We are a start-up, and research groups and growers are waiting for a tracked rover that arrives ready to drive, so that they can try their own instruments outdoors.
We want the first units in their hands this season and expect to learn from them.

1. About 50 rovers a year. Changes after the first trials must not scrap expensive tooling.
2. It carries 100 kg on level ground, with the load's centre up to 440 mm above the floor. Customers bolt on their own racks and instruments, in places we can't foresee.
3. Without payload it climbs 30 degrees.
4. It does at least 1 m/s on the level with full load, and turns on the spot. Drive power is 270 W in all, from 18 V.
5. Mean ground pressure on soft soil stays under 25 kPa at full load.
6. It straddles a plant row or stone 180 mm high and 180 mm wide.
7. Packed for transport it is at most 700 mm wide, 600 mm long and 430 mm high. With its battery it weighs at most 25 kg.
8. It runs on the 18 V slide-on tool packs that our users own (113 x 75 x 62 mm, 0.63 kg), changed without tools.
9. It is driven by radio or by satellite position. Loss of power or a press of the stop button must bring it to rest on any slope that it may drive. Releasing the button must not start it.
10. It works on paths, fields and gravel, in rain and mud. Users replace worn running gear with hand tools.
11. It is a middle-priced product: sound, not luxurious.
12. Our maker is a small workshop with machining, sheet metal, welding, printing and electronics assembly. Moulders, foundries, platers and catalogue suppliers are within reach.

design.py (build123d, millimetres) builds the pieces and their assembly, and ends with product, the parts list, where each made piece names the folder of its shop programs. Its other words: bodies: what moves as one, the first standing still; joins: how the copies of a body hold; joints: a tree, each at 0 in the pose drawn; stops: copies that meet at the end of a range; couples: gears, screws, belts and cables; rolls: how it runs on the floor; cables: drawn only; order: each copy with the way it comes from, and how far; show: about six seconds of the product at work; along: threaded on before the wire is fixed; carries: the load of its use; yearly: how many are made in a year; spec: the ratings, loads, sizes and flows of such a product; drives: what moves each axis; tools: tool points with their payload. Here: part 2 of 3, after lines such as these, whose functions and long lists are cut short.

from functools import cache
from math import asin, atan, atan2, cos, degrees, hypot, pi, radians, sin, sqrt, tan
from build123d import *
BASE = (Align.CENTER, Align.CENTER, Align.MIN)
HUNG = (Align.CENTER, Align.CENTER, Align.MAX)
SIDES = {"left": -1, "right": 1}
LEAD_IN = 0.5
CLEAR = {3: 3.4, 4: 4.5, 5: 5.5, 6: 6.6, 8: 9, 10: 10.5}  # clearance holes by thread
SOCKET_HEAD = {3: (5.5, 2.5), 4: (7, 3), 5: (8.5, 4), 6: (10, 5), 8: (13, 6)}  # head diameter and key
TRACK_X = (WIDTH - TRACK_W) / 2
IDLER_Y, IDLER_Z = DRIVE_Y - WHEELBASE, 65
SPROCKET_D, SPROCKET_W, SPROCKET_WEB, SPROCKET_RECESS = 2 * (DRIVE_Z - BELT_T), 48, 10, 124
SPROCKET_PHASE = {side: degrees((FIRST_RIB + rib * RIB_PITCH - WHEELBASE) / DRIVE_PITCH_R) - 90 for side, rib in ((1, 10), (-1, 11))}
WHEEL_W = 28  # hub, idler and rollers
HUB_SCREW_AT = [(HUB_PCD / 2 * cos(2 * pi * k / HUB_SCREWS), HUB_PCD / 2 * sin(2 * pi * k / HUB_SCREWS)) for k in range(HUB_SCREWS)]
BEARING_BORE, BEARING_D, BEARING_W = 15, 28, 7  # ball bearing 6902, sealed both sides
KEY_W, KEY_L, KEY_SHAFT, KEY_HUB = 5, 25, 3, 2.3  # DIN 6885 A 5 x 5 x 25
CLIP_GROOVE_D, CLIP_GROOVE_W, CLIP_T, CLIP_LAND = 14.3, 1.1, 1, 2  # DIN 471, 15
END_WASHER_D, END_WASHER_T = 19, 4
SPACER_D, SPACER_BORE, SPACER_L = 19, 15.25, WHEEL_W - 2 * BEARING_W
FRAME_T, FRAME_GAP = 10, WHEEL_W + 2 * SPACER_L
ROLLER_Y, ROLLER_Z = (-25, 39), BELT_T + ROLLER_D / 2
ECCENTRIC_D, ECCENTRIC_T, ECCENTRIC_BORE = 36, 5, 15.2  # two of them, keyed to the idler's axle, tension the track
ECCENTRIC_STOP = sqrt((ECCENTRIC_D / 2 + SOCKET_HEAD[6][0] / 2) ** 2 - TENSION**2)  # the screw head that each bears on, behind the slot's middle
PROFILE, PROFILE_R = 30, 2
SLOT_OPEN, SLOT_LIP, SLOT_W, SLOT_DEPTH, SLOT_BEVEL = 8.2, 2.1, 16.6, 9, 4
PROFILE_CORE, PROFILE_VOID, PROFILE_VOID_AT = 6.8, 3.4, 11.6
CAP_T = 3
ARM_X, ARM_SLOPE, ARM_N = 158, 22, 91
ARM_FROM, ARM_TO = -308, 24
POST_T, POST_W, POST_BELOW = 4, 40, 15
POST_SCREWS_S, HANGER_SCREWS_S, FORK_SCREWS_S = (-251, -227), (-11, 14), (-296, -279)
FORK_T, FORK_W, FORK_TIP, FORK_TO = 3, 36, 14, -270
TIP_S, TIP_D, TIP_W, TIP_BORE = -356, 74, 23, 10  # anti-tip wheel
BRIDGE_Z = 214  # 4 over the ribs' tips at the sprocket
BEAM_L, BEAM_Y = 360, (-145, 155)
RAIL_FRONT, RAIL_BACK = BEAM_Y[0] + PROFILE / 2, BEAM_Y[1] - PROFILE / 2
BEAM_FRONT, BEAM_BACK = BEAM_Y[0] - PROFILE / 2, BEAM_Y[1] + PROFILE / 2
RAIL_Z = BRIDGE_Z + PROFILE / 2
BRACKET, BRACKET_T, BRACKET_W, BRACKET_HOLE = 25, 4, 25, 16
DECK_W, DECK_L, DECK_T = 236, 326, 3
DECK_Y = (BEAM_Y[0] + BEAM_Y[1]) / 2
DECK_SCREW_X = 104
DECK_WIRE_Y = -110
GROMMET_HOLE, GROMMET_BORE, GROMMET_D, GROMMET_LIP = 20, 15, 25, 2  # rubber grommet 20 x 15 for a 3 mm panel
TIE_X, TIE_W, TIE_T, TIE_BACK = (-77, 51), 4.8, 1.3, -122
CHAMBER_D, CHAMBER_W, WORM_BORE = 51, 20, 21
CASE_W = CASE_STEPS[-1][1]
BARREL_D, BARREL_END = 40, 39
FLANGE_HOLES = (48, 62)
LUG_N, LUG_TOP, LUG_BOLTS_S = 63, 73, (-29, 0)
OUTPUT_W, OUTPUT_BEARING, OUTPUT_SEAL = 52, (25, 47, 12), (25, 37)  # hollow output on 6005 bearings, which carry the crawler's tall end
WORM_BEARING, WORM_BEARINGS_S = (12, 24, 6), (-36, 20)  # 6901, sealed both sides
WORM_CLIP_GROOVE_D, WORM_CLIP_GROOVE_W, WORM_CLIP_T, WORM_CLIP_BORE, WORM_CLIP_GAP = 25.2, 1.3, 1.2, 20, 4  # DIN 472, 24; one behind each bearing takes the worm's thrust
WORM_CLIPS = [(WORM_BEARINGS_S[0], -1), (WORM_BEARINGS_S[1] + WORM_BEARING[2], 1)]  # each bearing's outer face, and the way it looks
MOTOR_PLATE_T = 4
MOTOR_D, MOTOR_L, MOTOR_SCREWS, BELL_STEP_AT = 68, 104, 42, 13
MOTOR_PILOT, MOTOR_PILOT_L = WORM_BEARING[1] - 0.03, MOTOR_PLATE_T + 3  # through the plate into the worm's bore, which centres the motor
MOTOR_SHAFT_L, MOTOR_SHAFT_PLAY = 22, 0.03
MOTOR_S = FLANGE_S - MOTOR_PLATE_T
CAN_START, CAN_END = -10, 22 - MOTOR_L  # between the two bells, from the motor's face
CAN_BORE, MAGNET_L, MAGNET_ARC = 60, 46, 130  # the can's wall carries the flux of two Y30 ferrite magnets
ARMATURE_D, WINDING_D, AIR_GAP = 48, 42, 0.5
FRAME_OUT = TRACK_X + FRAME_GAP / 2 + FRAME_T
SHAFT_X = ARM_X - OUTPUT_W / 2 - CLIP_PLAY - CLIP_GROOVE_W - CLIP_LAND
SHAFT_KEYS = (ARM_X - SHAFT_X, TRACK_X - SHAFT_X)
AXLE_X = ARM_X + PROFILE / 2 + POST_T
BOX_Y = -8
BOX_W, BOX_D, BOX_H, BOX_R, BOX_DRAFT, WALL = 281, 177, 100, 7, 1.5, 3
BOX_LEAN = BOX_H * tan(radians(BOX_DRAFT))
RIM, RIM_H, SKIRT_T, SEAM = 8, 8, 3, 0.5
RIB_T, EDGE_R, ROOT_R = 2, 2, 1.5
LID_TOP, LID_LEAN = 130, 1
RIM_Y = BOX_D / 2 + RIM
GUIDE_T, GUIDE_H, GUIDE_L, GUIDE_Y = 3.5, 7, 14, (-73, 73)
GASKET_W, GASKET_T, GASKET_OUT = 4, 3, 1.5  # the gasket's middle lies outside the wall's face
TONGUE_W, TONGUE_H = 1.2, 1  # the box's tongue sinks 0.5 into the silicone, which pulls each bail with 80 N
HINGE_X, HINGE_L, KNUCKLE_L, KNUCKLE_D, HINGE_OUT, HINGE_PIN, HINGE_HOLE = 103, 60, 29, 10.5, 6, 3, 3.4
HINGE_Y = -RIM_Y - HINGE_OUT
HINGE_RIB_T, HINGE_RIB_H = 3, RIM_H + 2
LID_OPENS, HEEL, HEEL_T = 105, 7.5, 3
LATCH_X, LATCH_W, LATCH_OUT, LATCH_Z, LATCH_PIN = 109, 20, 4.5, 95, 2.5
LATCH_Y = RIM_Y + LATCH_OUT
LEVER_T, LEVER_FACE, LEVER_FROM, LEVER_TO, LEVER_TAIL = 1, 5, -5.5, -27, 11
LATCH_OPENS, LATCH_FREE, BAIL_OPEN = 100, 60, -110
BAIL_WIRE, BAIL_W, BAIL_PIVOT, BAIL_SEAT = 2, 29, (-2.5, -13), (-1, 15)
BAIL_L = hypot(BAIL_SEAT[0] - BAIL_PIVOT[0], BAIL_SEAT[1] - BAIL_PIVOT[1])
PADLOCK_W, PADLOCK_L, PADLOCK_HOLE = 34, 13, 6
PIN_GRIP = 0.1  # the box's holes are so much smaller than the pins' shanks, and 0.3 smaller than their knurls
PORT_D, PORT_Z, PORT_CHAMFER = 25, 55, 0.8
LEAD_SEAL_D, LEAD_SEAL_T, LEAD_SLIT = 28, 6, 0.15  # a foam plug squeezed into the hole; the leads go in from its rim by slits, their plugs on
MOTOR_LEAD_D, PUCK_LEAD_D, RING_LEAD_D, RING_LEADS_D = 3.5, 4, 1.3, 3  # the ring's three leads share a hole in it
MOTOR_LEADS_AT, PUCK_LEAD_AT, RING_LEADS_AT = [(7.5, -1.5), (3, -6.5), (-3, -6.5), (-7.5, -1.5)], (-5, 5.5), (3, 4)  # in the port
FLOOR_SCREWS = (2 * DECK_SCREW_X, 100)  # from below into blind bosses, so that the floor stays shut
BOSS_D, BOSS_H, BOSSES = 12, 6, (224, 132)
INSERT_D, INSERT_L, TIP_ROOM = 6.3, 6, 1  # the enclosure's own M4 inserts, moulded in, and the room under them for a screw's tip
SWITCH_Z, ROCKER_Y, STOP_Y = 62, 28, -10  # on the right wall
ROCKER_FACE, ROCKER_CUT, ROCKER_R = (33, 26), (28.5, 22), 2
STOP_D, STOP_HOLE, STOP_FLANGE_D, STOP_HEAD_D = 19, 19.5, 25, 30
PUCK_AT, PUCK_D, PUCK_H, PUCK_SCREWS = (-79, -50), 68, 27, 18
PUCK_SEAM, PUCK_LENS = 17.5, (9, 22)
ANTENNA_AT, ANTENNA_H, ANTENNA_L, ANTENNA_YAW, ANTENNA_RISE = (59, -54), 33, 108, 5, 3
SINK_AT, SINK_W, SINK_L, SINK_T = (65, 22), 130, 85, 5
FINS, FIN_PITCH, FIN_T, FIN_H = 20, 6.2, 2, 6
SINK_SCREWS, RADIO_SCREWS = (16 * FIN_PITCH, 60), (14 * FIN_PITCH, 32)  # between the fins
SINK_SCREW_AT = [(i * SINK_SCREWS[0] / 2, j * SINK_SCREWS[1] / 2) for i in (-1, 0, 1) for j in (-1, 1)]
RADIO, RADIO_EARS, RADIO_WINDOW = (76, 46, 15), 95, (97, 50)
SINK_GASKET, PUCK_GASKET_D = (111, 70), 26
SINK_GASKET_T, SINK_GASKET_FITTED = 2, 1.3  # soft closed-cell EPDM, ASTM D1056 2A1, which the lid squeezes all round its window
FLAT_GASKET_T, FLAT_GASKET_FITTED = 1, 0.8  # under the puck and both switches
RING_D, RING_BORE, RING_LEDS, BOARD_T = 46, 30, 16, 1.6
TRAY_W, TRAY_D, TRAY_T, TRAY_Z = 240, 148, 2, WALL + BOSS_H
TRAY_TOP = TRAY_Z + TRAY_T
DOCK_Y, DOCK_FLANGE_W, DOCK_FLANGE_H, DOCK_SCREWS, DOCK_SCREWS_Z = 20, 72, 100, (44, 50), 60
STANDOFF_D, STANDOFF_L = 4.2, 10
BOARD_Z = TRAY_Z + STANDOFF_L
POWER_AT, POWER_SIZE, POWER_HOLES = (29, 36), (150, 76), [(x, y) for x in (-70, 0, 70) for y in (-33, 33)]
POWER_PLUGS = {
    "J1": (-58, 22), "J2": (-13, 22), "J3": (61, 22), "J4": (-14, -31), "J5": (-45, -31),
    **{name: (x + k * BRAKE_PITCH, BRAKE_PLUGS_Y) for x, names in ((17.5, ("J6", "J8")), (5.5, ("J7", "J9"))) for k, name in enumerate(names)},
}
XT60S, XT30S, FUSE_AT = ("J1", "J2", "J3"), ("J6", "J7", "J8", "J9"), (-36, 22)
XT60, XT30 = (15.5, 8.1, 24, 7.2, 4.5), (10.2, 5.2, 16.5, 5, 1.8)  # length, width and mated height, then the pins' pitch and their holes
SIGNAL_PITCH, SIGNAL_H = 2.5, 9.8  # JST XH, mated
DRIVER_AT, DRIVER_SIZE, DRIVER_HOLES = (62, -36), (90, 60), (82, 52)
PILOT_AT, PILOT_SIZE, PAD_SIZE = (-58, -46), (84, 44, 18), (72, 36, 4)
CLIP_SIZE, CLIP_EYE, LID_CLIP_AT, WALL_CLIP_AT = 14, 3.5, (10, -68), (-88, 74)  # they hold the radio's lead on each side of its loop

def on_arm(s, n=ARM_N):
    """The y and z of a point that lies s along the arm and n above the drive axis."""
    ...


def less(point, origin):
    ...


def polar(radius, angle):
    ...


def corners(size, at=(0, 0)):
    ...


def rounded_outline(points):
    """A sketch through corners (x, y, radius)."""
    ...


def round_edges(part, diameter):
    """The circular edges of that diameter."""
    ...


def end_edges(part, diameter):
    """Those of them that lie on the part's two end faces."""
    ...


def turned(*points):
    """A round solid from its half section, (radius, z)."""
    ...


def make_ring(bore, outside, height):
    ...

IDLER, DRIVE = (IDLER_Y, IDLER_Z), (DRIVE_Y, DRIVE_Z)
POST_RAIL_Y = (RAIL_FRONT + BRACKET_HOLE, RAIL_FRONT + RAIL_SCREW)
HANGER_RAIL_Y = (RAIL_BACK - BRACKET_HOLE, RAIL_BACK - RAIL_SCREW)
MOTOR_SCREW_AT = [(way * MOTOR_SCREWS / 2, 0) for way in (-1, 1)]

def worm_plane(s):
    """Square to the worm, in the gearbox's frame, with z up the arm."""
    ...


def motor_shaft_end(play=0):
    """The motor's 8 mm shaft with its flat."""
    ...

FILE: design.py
@cache
def make_gearbox_plug():
    seat = OUTPUT_SEAL[1] / 2 + 0.05
    return turned((0, 0), (seat - 2, 0), (seat - 2, -4.5), (seat - 0.5, -4.5), (seat, -4), (seat, 0), (25, 0), (25, 1.5), (15, 1.5), (15, 1), (14, 1), (13.5, 2.5), (0, 2.5))


@cache
def make_motor_front_bell():
    with BuildPart() as bell:
        add(turned((4.5, MOTOR_PILOT_L), (4.5, 0), (11, 0), (11, -7), (26, -7), (26, -4), (31.8, -4), (31.8, CAN_START), (MOTOR_D / 2, CAN_START), (MOTOR_D / 2, 0), (MOTOR_PILOT / 2, 0), (MOTOR_PILOT / 2, MOTOR_PILOT_L)))
        chamfer(end_edges(bell.part, MOTOR_PILOT), LEAD_IN)
        with Locations(*MOTOR_SCREW_AT):
            Hole(4 / 2, 7)
    return bell.part


@cache
def make_motor_rear_bell():
    r, end = MOTOR_D / 2, -MOTOR_L
    with BuildPart() as bell:
        add(turned((0, end), (r - 2.5, end), (r - 1.5, end + 1), (r - 1.5, end + 11), (r, end + 12), (r, CAN_END), (30.5, CAN_END), (30.5, end + 4), (14, end + 4), (14, end + 11), (11, end + 11), (11, end + 4), (6, end + 4), (6, end + 2), (0, end + 2)))
        with Locations((-24, 0, end), (24, 0, end)):  # the through bolts' seats
            Cylinder(4.5, 1, mode=Mode.SUBTRACT)
        with Locations((0, -BELL_STEP_AT, end)):  # the step across its upper part
            Box(MOTOR_D, r, 1, align=(Align.CENTER, Align.MAX, Align.MIN), mode=Mode.SUBTRACT)
    return bell.part


@cache
def make_motor_magnet():
    with BuildPart() as magnet:
        with BuildSketch(Plane.XZ):
            with Locations((CAN_BORE / 2, (CAN_START + CAN_END) / 2)):
                Rectangle((CAN_BORE - ARMATURE_D) / 2 - AIR_GAP, MAGNET_L, align=(Align.MAX, Align.CENTER))
        revolve(axis=Axis.Z, revolution_arc=MAGNET_ARC)
    return magnet.part


@cache
def make_motor_brush():  # with its holder
    with BuildPart() as brush:
        with BuildSketch(Plane.XY.offset(CAN_END - 8)):
            Circle(30.5)
            Circle(10.03, mode=Mode.SUBTRACT)
            Rectangle(MOTOR_D, 7, align=(Align.MIN, Align.CENTER), mode=Mode.INTERSECT)
        extrude(amount=7)
    return brush.part


@cache
def make_motor_cut_out():  # a bimetal switch in one brush's lead
    with BuildPart() as switch:
        with Locations((21, 3.5, CAN_END - 8)):
            Box(14, 6, 7, align=(Align.CENTER, Align.MIN, Align.MIN))
    return switch.part


@cache
def make_armature():  # shaft, windings, laminations and commutator
    core, winding = ARMATURE_D / 2, WINDING_D / 2
    with BuildPart() as armature:
        add(turned((0, 5), (4, 5), (4, -7), (6, -7), (6, -13), (18, -13), (winding, -25), (core, -25), (core, -67), (winding, -67), (18, -79), (10, -79), (10, -92), (6, -92), (6, 11 - MOTOR_L), (4, 11 - MOTOR_L), (4, 3.5 - MOTOR_L), (0, 3.5 - MOTOR_L)))
        extrude(motor_shaft_end(), amount=MOTOR_SHAFT_L)
    return armature.part


# ---- Box and lid


def box_section(grow):
    """The box's outline at its rim, grown by so much."""
    with BuildSketch() as section:
        RectangleRounded(BOX_W + 2 * grow, BOX_D + 2 * grow, BOX_R + grow)
    return section.sketch


def box_band(middle, width):
    with BuildSketch() as band:
        add(box_section(middle + width / 2))
        add(box_section(middle - width / 2), mode=Mode.SUBTRACT)
    return band.sketch


def tapered(low, grow_low, high, grow_high):
    with BuildPart() as body:
        for z, grow in ((low, grow_low), (high, grow_high)):
            with BuildSketch(Plane.XY.offset(z)):
                add(box_section(grow))
        loft(ruled=True)
    return body.part


def eased(body, end, radius):
    """With the edges of its lowest (0) or highest (-1) face rounded."""
    return body.fillet(radius, body.edges().group_by(Axis.Z)[end])


def wall_lean(z):
    return BOX_LEAN * (1 - z / BOX_H)


PORT = Pos(0, wall_lean(PORT_Z) - BOX_D / 2, PORT_Z) * Rot(90 + BOX_DRAFT, 0, 0)
ROCKER, STOP = (Pos(BOX_W / 2 - wall_lean(SWITCH_Z), y, SWITCH_Z) * Rot(0, BOX_DRAFT, 0) * Plane.YZ.location for y in (ROCKER_Y, STOP_Y))
HINGES = [Plane((way * HINGE_X, HINGE_Y, BOX_H), x_dir=(0, 1, 0), z_dir=(1, 0, 0)) for way in (-1, 1)]
LATCHES = [Plane((way * LATCH_X, LATCH_Y, LATCH_Z), x_dir=(0, 1, 0), z_dir=(1, 0, 0)) for way in (-1, 1)]
GUIDES = [Plane((way * (BOX_W / 2 + RIM), y, BOX_H), x_dir=(way, 0, 0), z_dir=(0, -way, 0)) for way in (-1, 1) for y in GUIDE_Y]
CHEEK_L = (HINGE_L - KNUCKLE_L) / 2 - SEAM
CHEEKS = [hinge.offset(k * (HINGE_L - CHEEK_L) / 2) for hinge in HINGES for k in (-1, 1)]
LID_LOW = BOX_H + SEAM
PUCK_SCREW_AT = [(PUCK_AT[0] + way * PUCK_SCREWS / 2, PUCK_AT[1]) for way in (-1, 1)]
LID_SCREW_AT = [(SINK_AT[0] + x, SINK_AT[1] + y) for x, y in SINK_SCREW_AT] + PUCK_SCREW_AT
LEVER_REACH = LEVER_FACE * cos(radians(LATCH_OPENS)) - LEVER_FROM * sin(radians(LATCH_OPENS))  # where the open lever's edge stands


def outline(*points):
    return rounded_outline([(*p, 0) for p in points])


def lugs(profile, width, planes, shifts=(0,)):
    """Ribs or lugs of this profile, on each plane and shifted off it."""
    with BuildPart() as lug:
        extrude(profile, amount=width / 2, both=True)
    return [plane.offset(shift).location * lug.part for plane in planes for shift in shifts]


def padlock_tab():
    with BuildSketch() as tab:
        add(rounded_outline([(-PADLOCK_W / 2, RIM_Y - 1, 0), (PADLOCK_W / 2, RIM_Y - 1, 0), (PADLOCK_W / 5, RIM_Y + PADLOCK_L, 5), (-PADLOCK_W / 5, RIM_Y + PADLOCK_L, 5)]))
        with Locations((0, RIM_Y + PADLOCK_L / 2)):
            Circle(PADLOCK_HOLE / 2, mode=Mode.SUBTRACT)
    return tab.sketch


@cache
def make_box():
    r, wall = KNUCKLE_D / 2, -RIM - 2
    with BuildSketch() as knuckle:
        Circle(r)
        Rectangle(HINGE_OUT + 1, r, align=(Align.MIN, Align.MAX))
        Circle((HINGE_PIN - PIN_GRIP) / 2, mode=Mode.SUBTRACT)
    with BuildSketch() as latch_lug:
        Circle(LATCH_OUT)
        Rectangle(LATCH_OUT + 1, 2 * LATCH_OUT, align=(Align.MAX, Align.CENTER))
        Circle((LATCH_PIN - PIN_GRIP) / 2, mode=Mode.SUBTRACT)
    guide = outline((-1, -RIM_H), (GUIDE_T, -RIM_H), (GUIDE_T, GUIDE_H), (SEAM + 0.7, GUIDE_H), (SEAM, GUIDE_H - 2), (SEAM, 0), (-1, 0))
    gusset = outline((wall, -1), (wall, -RIM_H - GUIDE_H), (GUIDE_T, -RIM_H), (GUIDE_T, -1))
    hinge_rib = outline((-3, -3), (-1, 1 - HINGE_RIB_H), (HINGE_OUT - wall, -HINGE_RIB_H), (HINGE_OUT - wall, -1), (3, -1), (3, -3))
    heel_rest = outline((HINGE_OUT + 1, -1), (HINGE_OUT + 1, -RIM_H), (HINGE_OUT - wall, -RIM_H), (HINGE_OUT - wall, -1))
    lever_rest = outline((-LATCH_OUT, 4), (wall - LATCH_OUT, 4), (wall - LATCH_OUT, LEVER_TO + 1), (-LATCH_OUT, LEVER_TO + 4))
    with BuildPart() as box:
        extrude(Plane.XY.offset(BOX_H) * box_section(RIM), amount=-RIM_H)
        extrude(Plane.XY.offset(BOX_H - WALL) * box_section(RIM - SKIRT_T), amount=-RIM_H, mode=Mode.SUBTRACT)
        add(eased(tapered(0, -BOX_LEAN, BOX_H, 0), 0, EDGE_R))
        add(lugs(guide, GUIDE_L, GUIDES))
        add(lugs(gusset, RIB_T, GUIDES, (RIB_T - GUIDE_L / 2, GUIDE_L / 2 - RIB_T)))
        add(lugs(knuckle.sketch, KNUCKLE_L, HINGES))
        add(lugs(hinge_rib, HINGE_RIB_T, HINGES, [k * (KNUCKLE_L - HINGE_RIB_T) / 2 for k in (-1, 0, 1)]))
        add(lugs(heel_rest, HINGE_L, HINGES))
        add(lugs(latch_lug.sketch, LATCH_W, LATCHES))
        add(lugs(lever_rest, WALL, LATCHES, (-LATCH_W / 2 - 2, LATCH_W / 2 + 2)))
        extrude(Plane.XY.offset(BOX_H) * padlock_tab(), amount=-WALL)
        extrude(Plane.XY.offset(BOX_H) * box_band(GASKET_OUT, TONGUE_W), amount=TONGUE_H)
        add(eased(tapered(WALL, -wall_lean(WALL) - WALL, BOX_H, -WALL), 0, ROOT_R), mode=Mode.SUBTRACT)
        with Locations(*[(x, y, WALL) for x, y in corners(BOSSES)]):
            Cylinder(BOSS_D / 2, BOSS_H, align=BASE)
        with Locations(*[(x, y, TRAY_Z) for x, y in corners(BOSSES)]):
            CounterBoreHole(CLEAR[4] / 2, INSERT_D / 2, INSERT_L, INSERT_L + TIP_ROOM)
        with Locations(*corners(FLOOR_SCREWS)):
            Cylinder(BOSS_D / 2, TRAY_Z - SEAM, align=BASE)
            Cylinder(INSERT_D / 2, INSERT_L, align=BASE, mode=Mode.SUBTRACT)
        with Locations(PORT):
            Cylinder(PORT_D / 2, 3 * WALL, mode=Mode.SUBTRACT)
        chamfer(round_edges(box.part, PORT_D), PORT_CHAMFER)
        with BuildSketch(Plane.YZ.offset(BOX_W / 2)):
            with Locations((STOP_Y, SWITCH_Z)):
                Circle(STOP_HOLE / 2)
            with Locations((ROCKER_Y, SWITCH_Z)):
                RectangleRounded(*ROCKER_CUT, ROCKER_R)
        extrude(amount=-2 * WALL, mode=Mode.SUBTRACT)
    return box.part


@cache
def make_lid():
    r, low, top, wall = KNUCKLE_D / 2, LID_LOW - LATCH_Z, BAIL_SEAT[1] + 1, -LATCH_OUT - RIM - 2
    with BuildSketch() as knuckle:
        Circle(r)
        Polygon((0, SEAM), (HINGE_OUT + 1, SEAM), (HINGE_OUT + 1, r), (0, r), align=None)
        Polygon((0, 0), (0, SEAM - r), (HINGE_OUT, -HEEL), (HINGE_OUT, HEEL_T - HEEL), align=None, rotation=-LID_OPENS)  # the heel that stops the open lid
        Circle(HINGE_HOLE / 2, mode=Mode.SUBTRACT)
    with BuildSketch() as catch:
        Polygon((-LATCH_OUT - 1, low), (LEVER_REACH, low), (LEVER_REACH, top - 3), (LEVER_REACH - 3, top), (-LATCH_OUT - 1, top), align=None)
        with Locations(BAIL_SEAT):
            SlotCenterPoint((0, 2), (0, 4), BAIL_WIRE + 0.04, mode=Mode.SUBTRACT)
    hinge_rib = outline((-3, 4), (HINGE_OUT + RIM + 2, 4), (HINGE_OUT + RIM + 2, HINGE_RIB_H + 3), (2, HINGE_RIB_H - 1))
    hinge_web = outline((-1, 4), (HINGE_OUT + RIM + 2, 4), (HINGE_OUT + RIM + 2, HINGE_RIB_H + 1.5), (3, RIM_H))
    room = eased(tapered(LID_LOW, -WALL, LID_TOP - WALL, -WALL - LID_LEAN), -1, ROOT_R)
    catch_rib = outline((wall, top - 4), (-LATCH_OUT, top - 4), (-LATCH_OUT, top), (wall, top))
    with BuildPart() as lid:
        add(eased(tapered(LID_LOW, 0, LID_TOP, -LID_LEAN), -1, EDGE_R))
        extrude(Plane.XY.offset(LID_LOW) * box_section(RIM), amount=RIM_H - SEAM)
        add(lugs(knuckle.sketch, CHEEK_L, CHEEKS))
        add(lugs(hinge_rib, HINGE_RIB_T, CHEEKS, [way * (CHEEK_L - HINGE_RIB_T) / 2 for way in (-1, 1)]))
        add(lugs(hinge_web, CHEEK_L - HINGE_RIB_T, CHEEKS))
        add(lugs(catch.sketch, LATCH_W, LATCHES))
        add(lugs(catch_rib, RIB_T, LATCHES, (RIB_T - LATCH_W / 2, LATCH_W / 2 - RIB_T)))
        extrude(Plane.XY.offset(LID_LOW) * padlock_tab(), amount=WALL)
        add(room, mode=Mode.SUBTRACT)
        extrude(Plane.XY.offset(LID_LOW) * box_band(GASKET_OUT, GASKET_W + 1), amount=GASKET_T, mode=Mode.SUBTRACT)
        with BuildSketch(Plane.XY.offset(LID_TOP)):
            with Locations(SINK_AT):
                RectangleRounded(*RADIO_WINDOW, 3)
            with Locations(*LID_SCREW_AT):
                Circle(CLEAR[3] / 2)
            with Locations(ANTENNA_AT):
                Circle(6.6 / 2)  # SMA bulkhead
        extrude(amount=-WALL, mode=Mode.SUBTRACT)
    return lid.part


@cache
def make_gasket():
    with BuildPart() as gasket:
        extrude(box_band(GASKET_OUT, GASKET_W), amount=GASKET_T)
    return gasket.part


@cache
def make_sink_gasket():
    with BuildPart() as gasket:
        with BuildSketch():
            RectangleRounded(*SINK_GASKET, 5)
            RectangleRounded(*RADIO_WINDOW, 3, mode=Mode.SUBTRACT)
        extrude(amount=SINK_GASKET_T)
        with Locations(*SINK_SCREW_AT):
            Hole(CLEAR[3] / 2)
    return gasket.part


@cache
def make_puck_gasket():
    with BuildPart() as gasket:
        Cylinder(PUCK_GASKET_D / 2, FLAT_GASKET_T, align=BASE)
        with GridLocations(PUCK_SCREWS, 0, 2, 1):
            Hole(CLEAR[3] / 2)
    return gasket.part


LEAD_HOLES = [*[(at, MOTOR_LEAD_D) for at in MOTOR_LEADS_AT], (PUCK_LEAD_AT, PUCK_LEAD_D), (RING_LEADS_AT, RING_LEADS_D)]


def lead_seal_blank():
    with BuildSketch() as blank:
        Circle(LEAD_SEAL_D / 2)
        for at, diameter in LEAD_HOLES:
            with Locations(at):
                Circle(diameter / 2, mode=Mode.SUBTRACT)
    return blank.sketch


@cache
def make_lead_seal():
    with BuildPart() as seal:
        with BuildSketch():
            add(lead_seal_blank())
            for (x, y), _ in LEAD_HOLES:
                with Locations(Location((x, y, 0), degrees(atan2(y, x)))):
                    Rectangle(LEAD_SEAL_D, LEAD_SLIT, align=(Align.MIN, Align.CENTER), mode=Mode.SUBTRACT)
        extrude(amount=LEAD_SEAL_T)
    return seal.part


def sink_points():
    fins = [(k - (FINS - 1) / 2) * FIN_PITCH for k in range(FINS)][::-1]
    comb = [(x + dx, z) for x in fins for dx, z in ((FIN_T / 2 + 0.2, SINK_T), (FIN_T / 2 - 0.2, SINK_T + FIN_H), (0.2 - FIN_T / 2, SINK_T + FIN_H), (-FIN_T / 2 - 0.2, SINK_T))]
    return [(-SINK_W / 2, 0), (SINK_W / 2, 0), (SINK_W / 2, SINK_T), *comb, (-SINK_W / 2, SINK_T)]


@cache
def make_heat_sink():
    with BuildPart() as sink:
        with BuildSketch(Plane.XZ):
            Polygon(*sink_points(), align=None)
        extrude(amount=SINK_L / 2, both=True)
        with Locations(*SINK_SCREW_AT, *corners(RADIO_SCREWS)):
            Hole(3 / 2)
    return sink.part


@cache
def make_latch_lever():
    """About its pin; x points away from the box, y up, z along the pin."""
    face, inside = LEVER_FACE + LEVER_T, LATCH_W + 0.6
    with BuildPart() as lever:
        with BuildSketch():
            add(rounded_outline([(face, LEVER_FROM, 0), (3.5, LEVER_FROM, 0), (3.5, 3.5, 3), (-3.5, 3.5, 3), (-3.5, -6, 0), (-LATCH_OUT, -9, 0), (-LATCH_OUT, -21, 2), (LEVER_FACE - 1, LEVER_TO, 0), (face, LEVER_TO, 0)]))
            Circle(LATCH_PIN / 2 + 0.1, mode=Mode.SUBTRACT)
            with Locations(BAIL_PIVOT):
                Circle(BAIL_WIRE / 2 + 0.05, mode=Mode.SUBTRACT)
        extrude(amount=inside / 2 + LEVER_T, both=True)
        fillet(lever.edges().filter_by(Axis.Y).group_by(Axis.X)[-1], 1.5)
        with Locations((LEVER_FACE, 0, 0)):
            Box(20, 80, inside, align=(Align.MAX, Align.CENTER, Align.CENTER), mode=Mode.SUBTRACT)
        with BuildSketch(Plane((LEVER_FACE, LEVER_TO + 0.5, 0), x_dir=(0, 0, 1), z_dir=(*polar(1, 25), 0))):  # the finger tab
            add(rounded_outline([(-9.7, 0, 0), (-9.7, -LEVER_TAIL, 6), (9.7, -LEVER_TAIL, 6), (9.7, 0, 0)]), rotation=180)
        extrude(amount=LEVER_T)
    return lever.part


@cache
def make_latch_bail():
    """About its pivot in the lever, with y towards its seat."""
    half = BAIL_W / 2
    with BuildPart() as bail:
        with BuildLine():
            FilletPolyline((0, 0, 8), (0, 0, half), (0, BAIL_L, half), (0, BAIL_L, -half), (0, 0, -half), (0, 0, -8), radius=3)
        with BuildSketch(Plane.XY.offset(8)):
            Circle(BAIL_WIRE / 2)
        sweep()
    return bail.part


@cache
def make_pin(diameter, length):
    """A hinge pin with a round head."""
    r = diameter / 2  # its knurl, 0.2 over the shank, is drawn plain
    return turned((0, -length), (r - 0.4, -length), (r, 0.8 - length), (r, 0), (r + 1, 0), (r + 0.8, 0.7), (r - 0.5, 1.3), (0, 1.4))


# ---- Electrics


TRAY_BEND_X = -TRAY_W / 2
STANDOFFS = [(POWER_AT[0] + x, POWER_AT[1] + y) for x, y in POWER_HOLES] + corners(DRIVER_HOLES, DRIVER_AT)
DOCK_HOLES = corners(DOCK_SCREWS, (DOCK_Y, DOCK_SCREWS_Z))


def tray_floor():
    with BuildSketch() as floor:
        RectangleRounded(TRAY_W, TRAY_D, 6)
        with Locations(*corners(BOSSES)):
            Circle(CLEAR[4] / 2, mode=Mode.SUBTRACT)
    return floor.sketch


def tray_flange():
    """The upright for the battery dock: across, and height above the plate's underside."""
    a, b, low = DOCK_Y - DOCK_FLANGE_W / 2, DOCK_Y + DOCK_FLANGE_W / 2, 2 * TRAY_T
    with BuildSketch() as flange:
        add(rounded_outline([(a, low, 0), (b, low, 0), (b, DOCK_FLANGE_H, 6), (a, DOCK_FLANGE_H, 6)]))
        with Locations(*DOCK_HOLES):
            Circle(CLEAR[4] / 2, mode=Mode.SUBTRACT)
    return flange.sketch


@cache
def make_electronics_plate():
    with BuildPart() as plate:
        extrude(tray_floor(), amount=TRAY_T)
        with Locations(*STANDOFFS):
            Hole(STANDOFF_D / 2)
        with BuildSketch(Plane.XZ.offset(-DOCK_Y)):
            with Locations((TRAY_BEND_X, 2 * TRAY_T)):
                Circle(2 * TRAY_T)
                Circle(TRAY_T, mode=Mode.SUBTRACT)
                Rectangle(10, 10, align=Align.MAX, mode=Mode.INTERSECT)
        extrude(amount=DOCK_FLANGE_W / 2, both=True)
        with BuildSketch(Plane.YZ.offset(TRAY_BEND_X - 2 * TRAY_T)):
            add(tray_flange())
        extrude(amount=TRAY_T)
    return plate.part


def power_board_blank():
    with BuildSketch() as blank:
        RectangleRounded(*POWER_SIZE, 3)
        with Locations(*POWER_HOLES):
            Circle(3.2 / 2, mode=Mode.SUBTRACT)
    return blank.sketch


@cache
def make_power_board():
    with BuildPart() as board:
        extrude(power_board_blank(), amount=BOARD_T)
        for names, (*_, pitch, hole) in ((XT60S, XT60), (XT30S, XT30)):
            with Locations(*[POWER_PLUGS[name] for name in names]), GridLocations(pitch, 0, 2, 1):
                Hole(hole / 2)
        with Locations(FUSE_AT):  # for the fuse holder's peg
            Hole(2.4 / 2)
    return board.part


@cache
def make_led_ring():
    with BuildPart() as board:
        Cylinder(RING_D / 2, BOARD_T, align=BASE)
        Hole(RING_BORE / 2)
    return board.part


@cache
def make_damping_pad():
    with BuildPart() as pad:
        with BuildSketch():
            RectangleRounded(*PAD_SIZE[:2], 4)
        extrude(amount=PAD_SIZE[2])
    return pad.part


def keyed_outline(length, width, grow):
    """An XT60's or XT30's section: two bevelled corners mark its minus side."""
    x, y, bevel = length / 2 + grow, width / 2 + grow, width / 4
    return rounded_outline([(x, -y, 0), (x, y, 0), (bevel - x, y, 0), (-x, y - bevel, 0), (-x, bevel - y, 0), (bevel - x, -y, 0)])


@cache
def make_power_socket(length, width, height, pitch, hole):  # XT60 or XT30
    with BuildPart() as socket:
        extrude(keyed_outline(length, width, 0), amount=2 * height / 3)
        extrude(Plane.XY.offset(height / 3) * keyed_outline(length, width, -0.9), amount=height / 3, mode=Mode.SUBTRACT)
        with GridLocations(pitch, 0, 2, 1):
            Cylinder(hole / 2 - 0.1, 3.5, align=HUNG)
    return socket.part


@cache
def make_power_plug(length, width, height):  # XT60 or XT30
    with BuildPart() as plug:
        extrude(Plane.XY.offset(height / 3) * keyed_outline(length, width, -0.88), amount=height / 3)
        extrude(Plane.XY.offset(2 * height / 3) * keyed_outline(length, width, 0), amount=height / 3)
    return plug.part


@cache
def make_signal_socket(ways):  # JST XH
    with BuildPart() as socket:
        Box((ways + 1) * SIGNAL_PITCH, 5.8, 7, align=BASE)
        add(make_signal_plug(ways, -0.02), mode=Mode.SUBTRACT)
    return socket.part


@cache
def make_signal_plug(ways, grow=0):  # JST XH, with two keys
    with BuildPart() as plug:
        with BuildSketch(Plane.XY.offset(2)):
            Rectangle(ways * SIGNAL_PITCH + 0.8 + 2 * grow, 4.1 + 2 * grow)
            with GridLocations((ways - 1) * SIGNAL_PITCH, 0, 2, 1):
                Rectangle(1, 2.9, align=(Align.CENTER, Align.MIN))
        extrude(amount=SIGNAL_H - 2)
    return plug.part


DRIVER_TERMINALS = [(-38, (k - 2.5) * 7, 15) for k in range(6)]  # right motor, left motor, supply
DRIVER_SIGNAL = (38, 0, 9)


@cache
def make_motor_driver():
    with BuildPart() as driver:
        with BuildSketch():
            RectangleRounded(*DRIVER_SIZE, 3)
            with Locations(*corners(DRIVER_HOLES)):
                Circle(3.2 / 2, mode=Mode.SUBTRACT)
        extrude(amount=BOARD_T)
        with Locations((DRIVER_TERMINALS[0][0], 0)):
            Box(12, 43, DRIVER_TERMINALS[0][2], align=BASE)
        with Locations((-22, -9), (-22, 9)):  # capacitors
            Cylinder(6.5, 21, align=BASE)
        with Locations((9, 0)):  # heat sink
            Box(42, 50, 7, align=BASE)
            with GridLocations(0, 6, 1, 9):
                Box(42, 2, 23, align=BASE)
        with Locations(DRIVER_SIGNAL[:2]):
            Box(6, 12, DRIVER_SIGNAL[2], align=BASE)
    return driver.part


PILOT_PORTS = {"power": (30, 12), "drive": (30, -2), "radio": (4, 12), "can": (4, -2), "leds": (4, -14), "uart": (-24, 12), "i2c": (-24, -2)}


@cache
def make_autopilot():
    with BuildPart() as pilot:
        with BuildSketch():
            RectangleRounded(*PILOT_SIZE[:2], 6)
        extrude(amount=PILOT_SIZE[2])
        chamfer(pilot.edges().group_by(Axis.Z)[-1], 1.5)
        with Locations(*PILOT_PORTS.values()):  # keyed sockets
            Box(12, 5.5, PILOT_SIZE[2] + 3, align=BASE)
    return pilot.part


@cache
def make_radio():
    with BuildPart() as radio:
        with BuildSketch():
            RectangleRounded(RADIO_EARS, RADIO[1], 3)
            with Locations(*corners(RADIO_SCREWS)):
                Circle(CLEAR[3] / 2, mode=Mode.SUBTRACT)
        extrude(amount=-2)
        with BuildSketch():
            RectangleRounded(*RADIO[:2], 3)
        extrude(amount=-RADIO[2])
    return radio.part


@cache
def make_lead_clip():  # open at one side for a 3 mm lead
    with BuildPart() as clip:
        with BuildSketch():
            RectangleRounded(CLIP_SIZE, CLIP_SIZE, 2)
        extrude(amount=1.5)
        with BuildSketch(Plane.YZ):
            with Locations((0, CLIP_EYE)):
                Circle(2.8)
                Circle(1.6, mode=Mode.SUBTRACT)
                Rectangle(3, 2, align=(Align.MIN, Align.CENTER), mode=Mode.SUBTRACT)
        extrude(amount=3, both=True)
    return clip.part


@cache
def make_battery_dock():  # for an 18 V slide pack
    with BuildPart() as dock:
        with Locations((0, 0, 12)):
            Box(17, DOCK_FLANGE_W, 88, align=(Align.MIN, Align.CENTER, Align.MIN))
        with Locations((8, 0, 16)):
            Box(5, 52, 88, align=(Align.MIN, Align.CENTER, Align.MIN), mode=Mode.SUBTRACT)
            Box(9, 44, 88, align=(Align.MIN, Align.CENTER, Align.MIN), mode=Mode.SUBTRACT)
        with Locations((8, 0, 93)):  # the notch for the pack's catch
            Box(2, 18, 4, mode=Mode.SUBTRACT)
        with BuildSketch(Plane.YZ):
            with Locations(*corners(DOCK_SCREWS, (0, DOCK_SCREWS_Z))):
                Circle(4 / 2)
        extrude(amount=7, mode=Mode.SUBTRACT)
    return dock.part


@cache
def make_battery():  # 113 x 75 x 62
    with BuildPart() as pack:
        with Locations((17.2, 0, 4)):
            Box(53, 75, 113, align=(Align.MIN, Align.CENTER, Align.MIN))
        fillet(pack.edges(), 5)
        with Locations((8.2, 0, 16)):
            Box(4.6, 51.4, 84, align=(Align.MIN, Align.CENTER, Align.MIN))
            Box(10, 43.4, 84, align=(Align.MIN, Align.CENTER, Align.MIN))
        with BuildSketch(Plane.XZ):  # its catch
            Polygon((8.3, 91.5), (8.3, 94.9), (7.4, 94.9), align=None)
        extrude(amount=8, both=True)
    return pack.part


@cache
def make_gnss_puck():
    r = PUCK_D / 2
    with BuildPart() as puck:
        with BuildSketch(Plane.XZ):
            with BuildLine():
                Polyline((0, PUCK_H), (0, 0), (15, 0), (15, 6), (r, 14), (r, 20))
                RadiusArc((r, 20), (0, PUCK_H), -86)
            make_face()
        revolve(axis=Axis.Z)
        with Locations((0, 0, PUCK_SEAM)):  # between dome and base
            Torus(r, 0.3, mode=Mode.SUBTRACT)
        for side in SIDES.values():  # the two lamps' lenses under the rim
            for z, share in ((9.5, 0.6), (14.5, 1)):
                with BuildSketch(Plane.XY.offset(z)):
                    with Locations((side * (r - 1.5 - PUCK_LENS[0] / 2), 0)):
                        Ellipse(share * PUCK_LENS[0] / 2, share * PUCK_LENS[1] / 2)
            loft()
        with Locations((0, 4 - r, 11)):  # the lead's outlet
            Box(12, 8, 2.5, align=HUNG)
            Cylinder(4.5, 8, rotation=(90, 0, 0))
        with Locations(*[(way * PUCK_SCREWS / 2, 0) for way in (-1, 1)]):
            Cylinder(3 / 2, 6, align=BASE, mode=Mode.SUBTRACT)
    return puck.part


@cache
def make_antenna_base():
    with BuildPart() as base:
        add(turned((0, -10), (6.35 / 2, -10), (6.35 / 2, 0), (4, 0), (4, 3), (5, 3), (5, 11), (4.6, 11.5), (4.6, ANTENNA_H - 6), (4, ANTENNA_H - 5), (4, ANTENNA_H + 2), (2.5, ANTENNA_H + 4), (0, ANTENNA_H + 4)))
        with BuildSketch(Plane.YZ):  # the fork: its floor and back stop the whip
            floor = ANTENNA_H - 2.5 / cos(radians(ANTENNA_RISE))
            Polygon((2.5, floor - 2.5 * tan(radians(ANTENNA_RISE))), (2.5, ANTENNA_H + 6), (-6, ANTENNA_H + 6), (-6, floor + 6 * tan(radians(ANTENNA_RISE))), align=None)
        extrude(amount=2.05, both=True, mode=Mode.SUBTRACT)
        with Locations((0, 0, ANTENNA_H)):
            Cylinder(1, 6, rotation=(0, 90, 0))
    return base.part


@cache
def make_antenna_whip():
    """About its knuckle, with z along the whip."""
    with BuildPart() as whip:
        add(turned((0, 6), (4.6, 6), (4.6, 20), (4, ANTENNA_L - 3), (3, ANTENNA_L - 0.8), (0, ANTENNA_L)))
        with BuildSketch(Plane.YZ):
            SlotCenterPoint((0, 4), (0, 0), 5)
            Circle(1.03, mode=Mode.SUBTRACT)
        extrude(amount=2, both=True)
    return whip.part


STOP_TRAVEL, ROCKER_TIPS = 2.5, 16


@cache
def make_stop_body():
    flange = STOP_FLANGE_D / 2
    with BuildPart() as body:
        add(turned((0, -30), (8.5, -30), (8.5, -16), (STOP_D / 2, -16), (STOP_D / 2, 0), (flange, 0), (flange, 1), (flange - 0.5, 1.5), (7.35, 1.5), (7.35, -3 - STOP_TRAVEL), (0, -3 - STOP_TRAVEL)))
        with Locations((0, -4.75, -30), (0, 4.75, -30)):
            Box(2.8, 0.5, 7, align=HUNG)
    return body.part


@cache
def make_stop_button():  # a palm head that stands out beyond the lid's rim
    head, under = STOP_HEAD_D / 2, 1.7 + STOP_TRAVEL
    return turned((0, -3), (7.25, -3), (7.25, under), (head, under), (head, under + 2), (head - 2, under + 3.4), (0, under + 4.2))


@cache
def make_rocker_housing():
    behind = -WALL - FLAT_GASKET_FITTED - 0.05
    with BuildPart() as housing:
        Box(*ROCKER_FACE, 2, align=BASE)
        with BuildSketch():
            RectangleRounded(ROCKER_CUT[0] - 0.3, ROCKER_CUT[1] - 0.3, ROCKER_R)
        extrude(amount=-20)
        with BuildSketch(Plane.XZ):  # its two catches
            Polygon((ROCKER_CUT[0] / 2 - 1, behind), (ROCKER_CUT[0] / 2 - 1, -11), (ROCKER_CUT[0] / 2 + 0.5, behind), align=None)
            mirror(about=Plane.YZ)
        extrude(amount=5, both=True)
        with Locations((0, 0, 2)):
            Box(25, 19, 10, align=HUNG, mode=Mode.SUBTRACT)
        Cylinder(1, 20, rotation=(90, 0, 0))
        with Locations((-6, 0, -20), (6, 0, -20)):
            Box(0.8, 6.3, 9, align=HUNG)
    return housing.part


@cache
def make_rocker_gasket():
    with BuildPart() as gasket:
        with BuildSketch():
            Rectangle(*ROCKER_FACE)
            RectangleRounded(ROCKER_CUT[0] - 0.3, ROCKER_CUT[1] - 0.3, ROCKER_R, mode=Mode.SUBTRACT)
        extrude(amount=FLAT_GASKET_T)
    return gasket.part

@cache
def make_rocker():
    with BuildPart() as rocker:
        with BuildSketch(Plane.XZ):
            Polygon((-11.5, -3), (11.5, -3), (11, 4.6), (0, 3.5), (-11, 4.6), align=None, rotation=ROCKER_TIPS / 2)
            Circle(1.03, mode=Mode.SUBTRACT)
        extrude(amount=9.4, both=True)
    return rocker.part


# ---- Standard parts

HEXAGON_HEAD = {10: (16, 6.4)}  # across flats and height
BUTTON_HEAD = {4: (7.6, 2.2, 2.5), 6: (10.5, 3.3, 4)}  # diameter, height and key
LOCK_NUT = {6: (10, 5.2, 7), 12: (19, 8, 12)}  # across flats, hexagon's height, whole height; the M12 is DIN 985, which ends inside the track's edge


def screw_with_socket(d, length, head, height, key, neck=0):
    with BuildPart() as screw:
        add(turned((0, -length), (0.4 * d, -length), (d / 2, 0.1 * d - length), (d / 2, -neck), *head, (0, height)))
        with BuildSketch(Plane.XY.offset(height)):
            RegularPolygon(key / 2, 6, major_radius=False)
        extrude(amount=-0.55 * (height + neck), mode=Mode.SUBTRACT)
    return screw.part


@cache
def make_socket_screw(d, length):
    head, key = SOCKET_HEAD[d]
    return screw_with_socket(d, length, [(head / 2, 0), (head / 2, 0.9 * d), (0.45 * head, d)], d, key)


@cache
def make_button_screw(d, length):
    head, height, key = BUTTON_HEAD[d]
    return screw_with_socket(d, length, [(head / 2, 0), (head / 2, 0.15 * height), (0.43 * head, 0.55 * height), (0.26 * head, height)], height, key)


@cache
def make_sunk_screw():
    return screw_with_socket(4, 10, [(8.96 / 2, 0)], 0, 2.5, neck=2.48)


def hexagon(flats, height):
    with BuildPart() as part:
        with BuildSketch():
            RegularPolygon(flats / 2, 6, major_radius=False)
        extrude(amount=height)
        edge = 0.06 * flats
        add(turned((0, 0), (flats / 2, 0), (0.6 * flats, edge), (0.6 * flats, height - edge), (flats / 2, height), (0, height)), mode=Mode.INTERSECT)
    return part.part


@cache
def make_hexagon_bolt(d, length):
    with BuildPart() as bolt:
        add(hexagon(*HEXAGON_HEAD[d]))
        Cylinder(d / 2, length, align=HUNG)
        chamfer(bolt.edges().sort_by(Axis.Z)[0], 0.6)
    return bolt.part


@cache
def make_lock_nut(d):
    flats, low, high = LOCK_NUT[d]
    with BuildPart() as nut:
        add(hexagon(flats, low))
        with Locations((0, 0, low)):
            Cone(0.47 * flats, 0.4 * flats, high - low, align=BASE)
        Hole(d / 2)
    return nut.part


@cache
def make_panel_nut(bore, flats, height):
    with BuildPart() as nut:
        add(hexagon(flats, height))
        Hole(bore / 2)
    return nut.part


@cache
def make_slot_nut():
    """Along the slot in x; its sprung ball stands on the slot's floor and keeps it where it is set."""
    length, end, width, depth, bevel, ball = 13, 4.5, 12, 5, 2, 2
    with BuildPart() as nut:
        with BuildSketch(Plane.YZ.offset(-end)):
            Polygon((-width / 2, 0), (-width / 2, bevel - depth), (bevel - width / 2, -depth), (width / 2 - bevel, -depth), (width / 2, bevel - depth), (width / 2, 0), align=None)
            Rectangle(SLOT_OPEN - 0.4, 1.6, align=(Align.CENTER, Align.MIN))
        extrude(amount=length)
        with Locations((length - end - ball - 0.5, 0, SLOT_LIP - SLOT_DEPTH + ball)):
            Sphere(ball)
        Hole(6 / 2)
    return nut.part


@cache
def make_end_cap():
    with BuildPart() as cap:
        with BuildSketch():
            RectangleRounded(PROFILE, PROFILE, PROFILE_R)
        extrude(amount=CAP_T)
        chamfer(cap.edges().group_by(Axis.Z)[-1], 0.8)
        Cylinder(PROFILE_CORE / 2 + 0.03, 9, align=HUNG)
        with PolarLocations(PROFILE / 2 - 3, 4):  # tabs in the slots keep it from turning
            Box(2, SLOT_OPEN - 0.3, 3, align=HUNG)
    return cap.part


@cache
def make_grommet():
    with BuildPart() as grommet:
        with Locations((0, 0, GROMMET_LIP / 2), (0, 0, -DECK_T - GROMMET_LIP / 2)):
            Cylinder(GROMMET_D / 2, GROMMET_LIP)
        fillet(grommet.edges(), 0.4 * GROMMET_LIP)
        Cylinder(GROMMET_HOLE / 2, DECK_T, align=HUNG)
        Hole(GROMMET_BORE / 2)
    return grommet.part


@cache
def make_insert():
    return turned((2, 0), (2, -INSERT_L), (INSERT_D / 2, -INSERT_L), (INSERT_D / 2, 0))


@cache
def make_key():
    with BuildPart() as key:
        with BuildSketch():
            SlotOverall(KEY_L, KEY_W)
        extrude(amount=KEY_W)
    return key.part


@cache
def make_circlip():
    inner = CLIP_GROOVE_D / 2
    with BuildPart() as ring:
        with BuildSketch():
            with Locations((0, 0.4)):
                Circle(inner + 1.8)
            with Locations((0, -0.6 * inner)):
                Rectangle(10, inner, align=(Align.CENTER, Align.MAX))
            Circle(inner + 3.6, mode=Mode.INTERSECT)
            Circle(inner, mode=Mode.SUBTRACT)
            Rectangle(3.3, 2 * inner, align=(Align.CENTER, Align.MAX), mode=Mode.SUBTRACT)
            with Locations((-3.3, -8.4), (3.3, -8.4)):
                Circle(1.7 / 2, mode=Mode.SUBTRACT)
        extrude(amount=CLIP_T)
    return ring.part


@cache
def make_inner_ring(bore, outside, width):
    return make_ring(bore, bore + 0.325 * (outside - bore), width)


@cache
def make_outer_ring(bore, outside, width):
    """With the balls and seals, which lie back from the faces."""
    a, b = (bore + 0.325 * (outside - bore)) / 2 + 0.05, (bore + 0.7 * (outside - bore)) / 2
    return turned((a, 0.3), (b, 0.3), (b, 0), (outside / 2, 0), (outside / 2, width), (b, width), (b, width - 0.3), (a, width - 0.3))


@cache
def make_gearbox_bearing(bore, outside, width, inner):
    """A ring of one of the gearbox's own bearings; the outer ring carries the balls, drawn as one torus."""
    race, ball = (bore + outside) / 4, (outside - bore) / 7
    with BuildPart() as ring:
        add(make_ring(bore, 2 * race - 1.3 * ball, width) if inner else make_ring(2 * race + 1.3 * ball, outside, width))
        with Locations((0, 0, width / 2)):
            Torus(race, ball + 0.03 if inner else ball, mode=Mode.SUBTRACT if inner else Mode.ADD)
    return ring.part


@cache
def make_tyre():
    with BuildPart() as tyre:
        Cylinder(TIP_D / 2, TIP_W)
        fillet(tyre.edges().filter_by(GeomType.CIRCLE), 4)
        Hole(25)
        Torus(TIP_D / 2, 0.4, mode=Mode.SUBTRACT)  # the mould's seam
    return tyre.part


@cache
def make_wheel_centre():
    half = [(TIP_BORE / 2, PROFILE / 2 - 0.4), (9, PROFILE / 2 - 0.4), (10, 3), (21, 3), (22, TIP_W / 2 - 1), (25, TIP_W / 2 - 1)]
    return turned(*[(r, -z) for r, z in half], *half[::-1])


@cache
def make_cable_tie():
    """Drawn round the front beam, the deck's edge and the motor leads."""
    front, low, high = BEAM_FRONT, BRIDGE_Z - DECK_T, BRIDGE_Z + PROFILE
    points = [(front, low, 1), (TIE_BACK, low, 0.3), (TIE_BACK, high - 9, 4), (RAIL_FRONT, high, 1), (front, high, 1)]
    inside = rounded_outline([(*less(p, (front, low)), p[2]) for p in points])
    with BuildPart() as tie:
        with BuildSketch(Plane.YZ):
            offset(inside, amount=TIE_T)
            add(inside, mode=Mode.SUBTRACT)
        extrude(amount=TIE_W / 2, both=True)
        with Locations((0, 12, -TIE_T / 2)):
            Box(7.9, 8, 3.5, align=HUNG)
    return tie.part


# ---- Where each copy stands

PLACES = {}


def put(piece, tag, *where):
    PLACES.setdefault(piece, []).extend((tag, place) for place in where)


def places(piece):
    return [place for _, place in PLACES[piece]]


def named(*tags):
    """The names of the copies that carry these tags."""
    return [f"{piece}-{k}" for tag in tags for piece, found in PLACES.items() for k, (own, _) in enumerate(found, 1) if own == tag]


X, Y, Z = Vector(1, 0, 0), Vector(0, 1, 0), Vector(0, 0, 1)
UP_ARM, OFF_ARM = Vector(0, *polar(1, ARM_SLOPE)), Vector(0, *polar(1, ARM_SLOPE + 90))
FLIP = Rot(180, 0, 0)
BEARING = (BEARING_BORE, BEARING_D, BEARING_W)
IN_BOX = Pos(0, BOX_Y, BRIDGE_Z)


def facing(point, way, x_dir=Y):
    return Plane(point, x_dir=x_dir, z_dir=way).location


def up(height):
    return Pos(0, 0, height)


def bail_lean(lever):
    """How far a bail leans towards the lid to reach its seat, with its lever opened so far."""
    pivot = Vector(BAIL_PIVOT).rotate(Axis.Z, lever)
    return degrees(asin((pivot.X - BAIL_SEAT[0]) / BAIL_L))


def bail_angle(lever):
    return bail_lean(lever) - bail_lean(0) - lever


def slot_fixing(screw, tag, profile_tag, point, way, groove, clamped):
    """A nut in the slot under that point of a profile's face, and its screw."""
    face = facing(point, way, groove)
    put("Slot nut", f"{profile_tag} nuts", face * up(-SLOT_LIP))
    put(screw, tag, face * up(clamped))


def put_bearing(tag, place):
    put("Bearing inner ring", f"{tag} inner", place)
    put("Bearing outer ring", f"{tag} outer", place)


for beam, y, inward in (("front beam", BEAM_Y[0], 1), ("rear beam", BEAM_Y[1], -1)):
    put("Beam", beam, facing((0, y, RAIL_Z), X))
    for hand, side in SIDES.items():
        corner = Vector(side * (ARM_X - PROFILE / 2 - POST_T), y + inward * PROFILE / 2, RAIL_Z)
        put("End cap", f"{beam} {hand} cap", facing((side * BEAM_L / 2, y, RAIL_Z), X * side))
        put("Corner bracket", "brackets", facing(corner, Z * (-side * inward), X * -side))
        slot_fixing("Screw M6x12", f"{beam} bracket screws", beam, corner - X * (side * BRACKET_HOLE), Y * inward, X, BRACKET_T)
        slot_fixing("Screw M6x12", "foot screws", beam, (side * ARM_X, y, BRIDGE_Z), -Z, X, POST_T)
        slot_fixing("Button screw M6x10", "deck screws", beam, (side * DECK_SCREW_X, y, BRIDGE_Z), -Z, X, DECK_T)
put("Deck", "deck", Pos(0, DECK_Y, BRIDGE_Z - DECK_T))
put("Grommet", "grommets", *[Pos(way * DECK_SCREW_X, DECK_WIRE_Y, BRIDGE_Z) for way in (-1, 1)])
put("Cable tie", "ties", *[Pos(x, BEAM_FRONT, BRIDGE_Z - DECK_T) for x in TIE_X])

for hand, side in SIDES.items():
    out, title = X * side, hand.capitalize()
    inner, outer, middle = side * (ARM_X - PROFILE / 2), side * (ARM_X + PROFILE / 2), side * TRACK_X
    rail, arm = f"{hand} rail", f"{hand} arm"

    # Rail, posts and hangers
    put("Rail", rail, facing((side * ARM_X, DECK_Y, RAIL_Z), Y, X))
    put("Inner post", f"{hand} inner posts", facing((inner - POST_T * (side > 0), *IDLER), X))
    put("Inner hanger", f"{hand} inner posts", facing((inner - POST_T * (side > 0), *DRIVE), X))
    put(f"{title} post", "outer posts", facing((outer, *IDLER), X))
    put(f"{title} hanger", "outer posts", facing((outer, *DRIVE), X))
    for under_bracket, bare in (POST_RAIL_Y, HANGER_RAIL_Y):
        slot_fixing("Screw M6x16", f"{hand} rail screws", rail, (inner, under_bracket, RAIL_Z), -out, Y, POST_T + BRACKET_T)
        slot_fixing("Button screw M6x10", f"{hand} rail screws", rail, (inner, bare, RAIL_Z), -out, Y, POST_T)
    slot_fixing("Screw M6x12", "foot screws", rail, (side * ARM_X, IDLER_Y, BRIDGE_Z), -Z, Y, POST_T)

    # Arm, fork and anti-tip wheel
    put("Arm", arm, facing((side * ARM_X, *on_arm((ARM_FROM + ARM_TO) / 2)), UP_ARM, X))
    put("End cap", f"{arm} cap", facing((side * ARM_X, *on_arm(ARM_FROM)), -UP_ARM, X))
    for s in POST_SCREWS_S + HANGER_SCREWS_S:
        slot_fixing("Screw M6x12", f"{arm} inner screws", arm, (inner, *on_arm(s)), -out, UP_ARM, POST_T)
    for s in POST_SCREWS_S:
        slot_fixing("Screw M6x12", f"{arm} outer screws", arm, (outer, *on_arm(s)), out, UP_ARM, POST_T)
    for s in FORK_SCREWS_S:
        slot_fixing("Screw M6x10", f"{hand} fork inner screws", arm, (inner, *on_arm(s)), -out, UP_ARM, FORK_T)
        slot_fixing("Button screw M6x10", f"{hand} fork outer screws", arm, (outer, *on_arm(s)), out, UP_ARM, FORK_T)
    put("Fork plate", "forks", *[facing((side * ARM_X + x, *on_arm(TIP_S)), X, UP_ARM) for x in (-PROFILE / 2 - FORK_T, PROFILE / 2)])
    tip = facing((side * ARM_X, *on_arm(TIP_S)), out)
    put("Tyre", f"{hand} anti-tip wheel", tip)
    put("Wheel centre", f"{hand} anti-tip wheel", tip)
    put("Wheel sleeve", f"{hand} sleeve", tip)
    put("Washer M6", f"{hand} wheel bolt washer", tip * up(PROFILE / 2 + FORK_T))
    put("Button screw M6x50", f"{hand} wheel bolt", tip * up(PROFILE / 2 + FORK_T + 1.6))
    put("Washer M6", f"{hand} wheel washer", tip * FLIP * up(PROFILE / 2 + FORK_T))
    put("Lock nut M6", f"{hand} wheel nut", tip * FLIP * up(PROFILE / 2 + FORK_T + 1.6))

    # Gearmotor
    gearbox = Pos(side * ARM_X, *DRIVE) * Rot(ARM_SLOPE, 0, 0)
    output = Pos(side * ARM_X, *DRIVE) * Rot(SPROCKET_PHASE[side], 0, 0) * facing((0, 0, 0), out)
    worm = gearbox * worm_plane(0).location
    motor = worm * up(MOTOR_S) * Rot(0, 0, 90 - 90 * side)
    put("Gearbox case", f"{hand} gearbox", gearbox)
    put("Worm wheel", f"{hand} output", output)
    put("Worm", f"{hand} worm", worm * Rot(0, 0, 90 - 90 * side))
    for end in (output, output * FLIP):
        put("Output bearing inner ring", f"{hand} output", end * up(CHAMBER_W / 2))
        put("Output bearing outer ring", f"{hand} gearbox", end * up(CHAMBER_W / 2))
        put("Output seal", f"{hand} gearbox", end * up(CHAMBER_W / 2 + OUTPUT_BEARING[2]))
    for s in WORM_BEARINGS_S:
        put("Worm bearing inner ring", f"{hand} worm", worm * up(s))
        put("Worm bearing outer ring", f"{hand} gearbox", worm * up(s))
    put("Worm circlip", f"{hand} gearbox", *[worm * up(s + way * WORM_CLIP_T / 2) for s, way in WORM_CLIPS])
    put("Worm seal", f"{hand} gearbox", worm * up(WORM_BEARINGS_S[0] - 2) * FLIP)
    put("End cover", f"{hand} end cover", worm * up(BARREL_END))
    put("Gearbox plug", f"{hand} plug", output * FLIP * up(CASE_W / 2))
    put("Motor plate", f"{hand} motor plate", motor)
    put("Sunk screw M4x10", f"{hand} motor screws", *[motor * Pos(x, y, MOTOR_PLATE_T - 0.1) for x, y in MOTOR_SCREW_AT])
    put("Screw M5x10", f"{hand} plate screws", *[motor * Pos(x, y) * FLIP for x, y in corners(FLANGE_HOLES)])
    put("Motor can", f"{hand} motor", motor * up(CAN_END))
    put("Motor front bell", f"{hand} motor", motor)
    put("Motor rear bell", f"{hand} motor", worm * up(MOTOR_S))
    put("Motor magnet", f"{hand} motor", motor * Rot(0, 0, 25), motor * Rot(0, 0, 205))
    put("Motor brush", f"{hand} motor", motor, motor * Rot(0, 0, 180))
    put("Motor cut-out", f"{hand} motor", motor)
    put("Motor bearing", f"{hand} motor", motor * up(-7), motor * up(4 - MOTOR_L))
    put("Armature", f"{hand} armature", motor)
    for s in LUG_BOLTS_S:
        bolt = facing((side * ARM_X, *on_arm(s, LUG_N)), out)
        put("Screw M6x50", f"{hand} gearbox bolts", bolt * up(PROFILE / 2 + POST_T))
        put("Washer M6", f"{hand} gearbox washers", bolt * FLIP * up(PROFILE / 2 + POST_T))
        put("Lock nut M6", f"{hand} gearbox nuts", bolt * FLIP * up(PROFILE / 2 + POST_T + 1.6))

    # Track frame and drive
    put("Track", f"{hand} track", Pos(middle, *DRIVE))
    put("Cord ply", f"{hand} cords", Pos(middle, *DRIVE))
    put("Left frame plate", f"{hand} {'inner' if side > 0 else 'outer'} plate", facing((middle - FRAME_GAP / 2 - FRAME_T, *DRIVE), X))
    put("Right frame plate", f"{hand} {'outer' if side > 0 else 'inner'} plate", facing((middle + FRAME_GAP / 2 + FRAME_T, *DRIVE), X))
    shaft, drive = output * up(SHAFT_X - ARM_X), output * up(TRACK_X - ARM_X)
    put("Drive shaft", f"{hand} shaft", shaft)
    for z, key in zip(SHAFT_KEYS, ("gearbox key", "hub key")):
        put("Key", f"{hand} {key}", shaft * facing((BEARING_BORE / 2 - KEY_SHAFT, 0, z), X, Z))
    put("Circlip", f"{hand} circlip", shaft * up(CLIP_LAND + 0.05))
    put("Hub", f"{hand} hub", drive)
    put("Sprocket", f"{hand} sprocket", drive)
    for x, y in HUB_SCREW_AT:
        seat = drive * Pos(x, y, -SPROCKET_WEB / 2) * FLIP
        put("Washer M5", f"{hand} hub washers", seat)
        put("Screw M5x20", f"{hand} hub screws", seat * up(1))
    put_bearing(f"{hand} inner bearing", drive * FLIP * up(FRAME_GAP / 2))
    put_bearing(f"{hand} outer bearing", drive * up(FRAME_GAP / 2))
    put("End washer", f"{hand} end washer", drive * up(FRAME_GAP / 2 + BEARING_W))
    put("Screw M6x12", f"{hand} end screw", drive * up(FRAME_GAP / 2 + BEARING_W + END_WASHER_T))
    put("Spacer", f"{hand} shaft inner spacer", drive * up(-(WHEEL_W + SPACER_L) / 2))
    put("Spacer", f"{hand} shaft outer spacer", drive * up((WHEEL_W + SPACER_L) / 2))

    # Idler and rollers
    idler = facing((middle, *IDLER), out)
    rollers = [facing((middle, y, ROLLER_Z), out) for y in ROLLER_Y]
    for piece, wheel, place in (("Idler", "idler", idler), ("Roller", "front roller", rollers[0]), ("Roller", "rear roller", rollers[1])):
        put(piece, f"{hand} {wheel}", place)
        put_bearing(f"{hand} {wheel} first bearing", place * FLIP * up(SPACER_L / 2))
        put_bearing(f"{hand} {wheel} second bearing", place * up(SPACER_L / 2))
        put("Spacer", f"{hand} {wheel} spacer", place)
    for place in rollers:
        put("Spacer", f"{hand} inner spacers", place * up(-(WHEEL_W + SPACER_L) / 2))
        put("Spacer", f"{hand} outer spacers", place * up((WHEEL_W + SPACER_L) / 2))
        put("Roller axle", f"{hand} roller axles", place)
        put("Screw M8x20", f"{hand} roller inner screws", place * FLIP * up(FRAME_GAP / 2 + FRAME_T))
        put("Screw M8x20", f"{hand} roller outer screws", place * up(FRAME_GAP / 2 + FRAME_T))
    axle = facing((middle, *IDLER), out, Z)  # half way through its travel, with the eccentrics' high sides up
    put("Idler axle", f"{hand} idler axle", axle * up(AXLE_X - TRACK_X))
    for face, end in (("inner", axle * FLIP), ("outer", axle)):
        put("Idler spacer", f"{hand} idler {face} spacer", end * up(FRAME_GAP / 2) * FLIP)
        put("Eccentric", f"{hand} {face} eccentric", end * up(FRAME_OUT - TRACK_X))
        put("Screw M6x10", f"{hand} {face} stop", Pos(0, ECCENTRIC_STOP) * end * up(FRAME_OUT - TRACK_X))
    put("Washer M12", f"{hand} axle washer", idler * up(FRAME_OUT + ECCENTRIC_T - TRACK_X))
    put("Lock nut M12", f"{hand} axle nut", idler * up(FRAME_OUT + ECCENTRIC_T + 2.5 - TRACK_X))
    between_posts = facing((side * ARM_X, *IDLER), -out)
    put("Post spacer", "post spacers", between_posts)
    put("Washer M10", f"{hand} idler washer", between_posts * up(PROFILE / 2 + POST_T))
    put("Idler bolt", f"{hand} idler bolt", between_posts * up(PROFILE / 2 + POST_T + 2))

    # Hinge and latch
    hinge, latch = (IN_BOX * planes[side > 0].location for planes in (HINGES, LATCHES))
    inboard = FLIP if side > 0 else Location()
    put("Hinge pin", f"{hand} hinge pin", hinge * inboard * up(HINGE_L / 2 + 0.2))
    put("Latch pin", f"{hand} latch pin", latch * inboard * up(LATCH_W / 2 + 1.5))
    put("Latch lever", f"{hand} latch", latch)
    put("Latch bail", f"{hand} bail", latch * Pos(*BAIL_PIVOT) * Rot(0, 0, bail_lean(0)))

# In the box
DOCK = IN_BOX * Pos(TRAY_BEND_X - TRAY_T, DOCK_Y, TRAY_Z)
POWER, DRIVER = IN_BOX * Pos(*POWER_AT, BOARD_Z), IN_BOX * Pos(*DRIVER_AT, BOARD_Z)
PILOT = IN_BOX * Pos(*PILOT_AT, TRAY_TOP + PAD_SIZE[2])
STOP_SEAT, ROCKER_SEAT = (IN_BOX * wall * up(FLAT_GASKET_FITTED) for wall in (STOP, ROCKER))
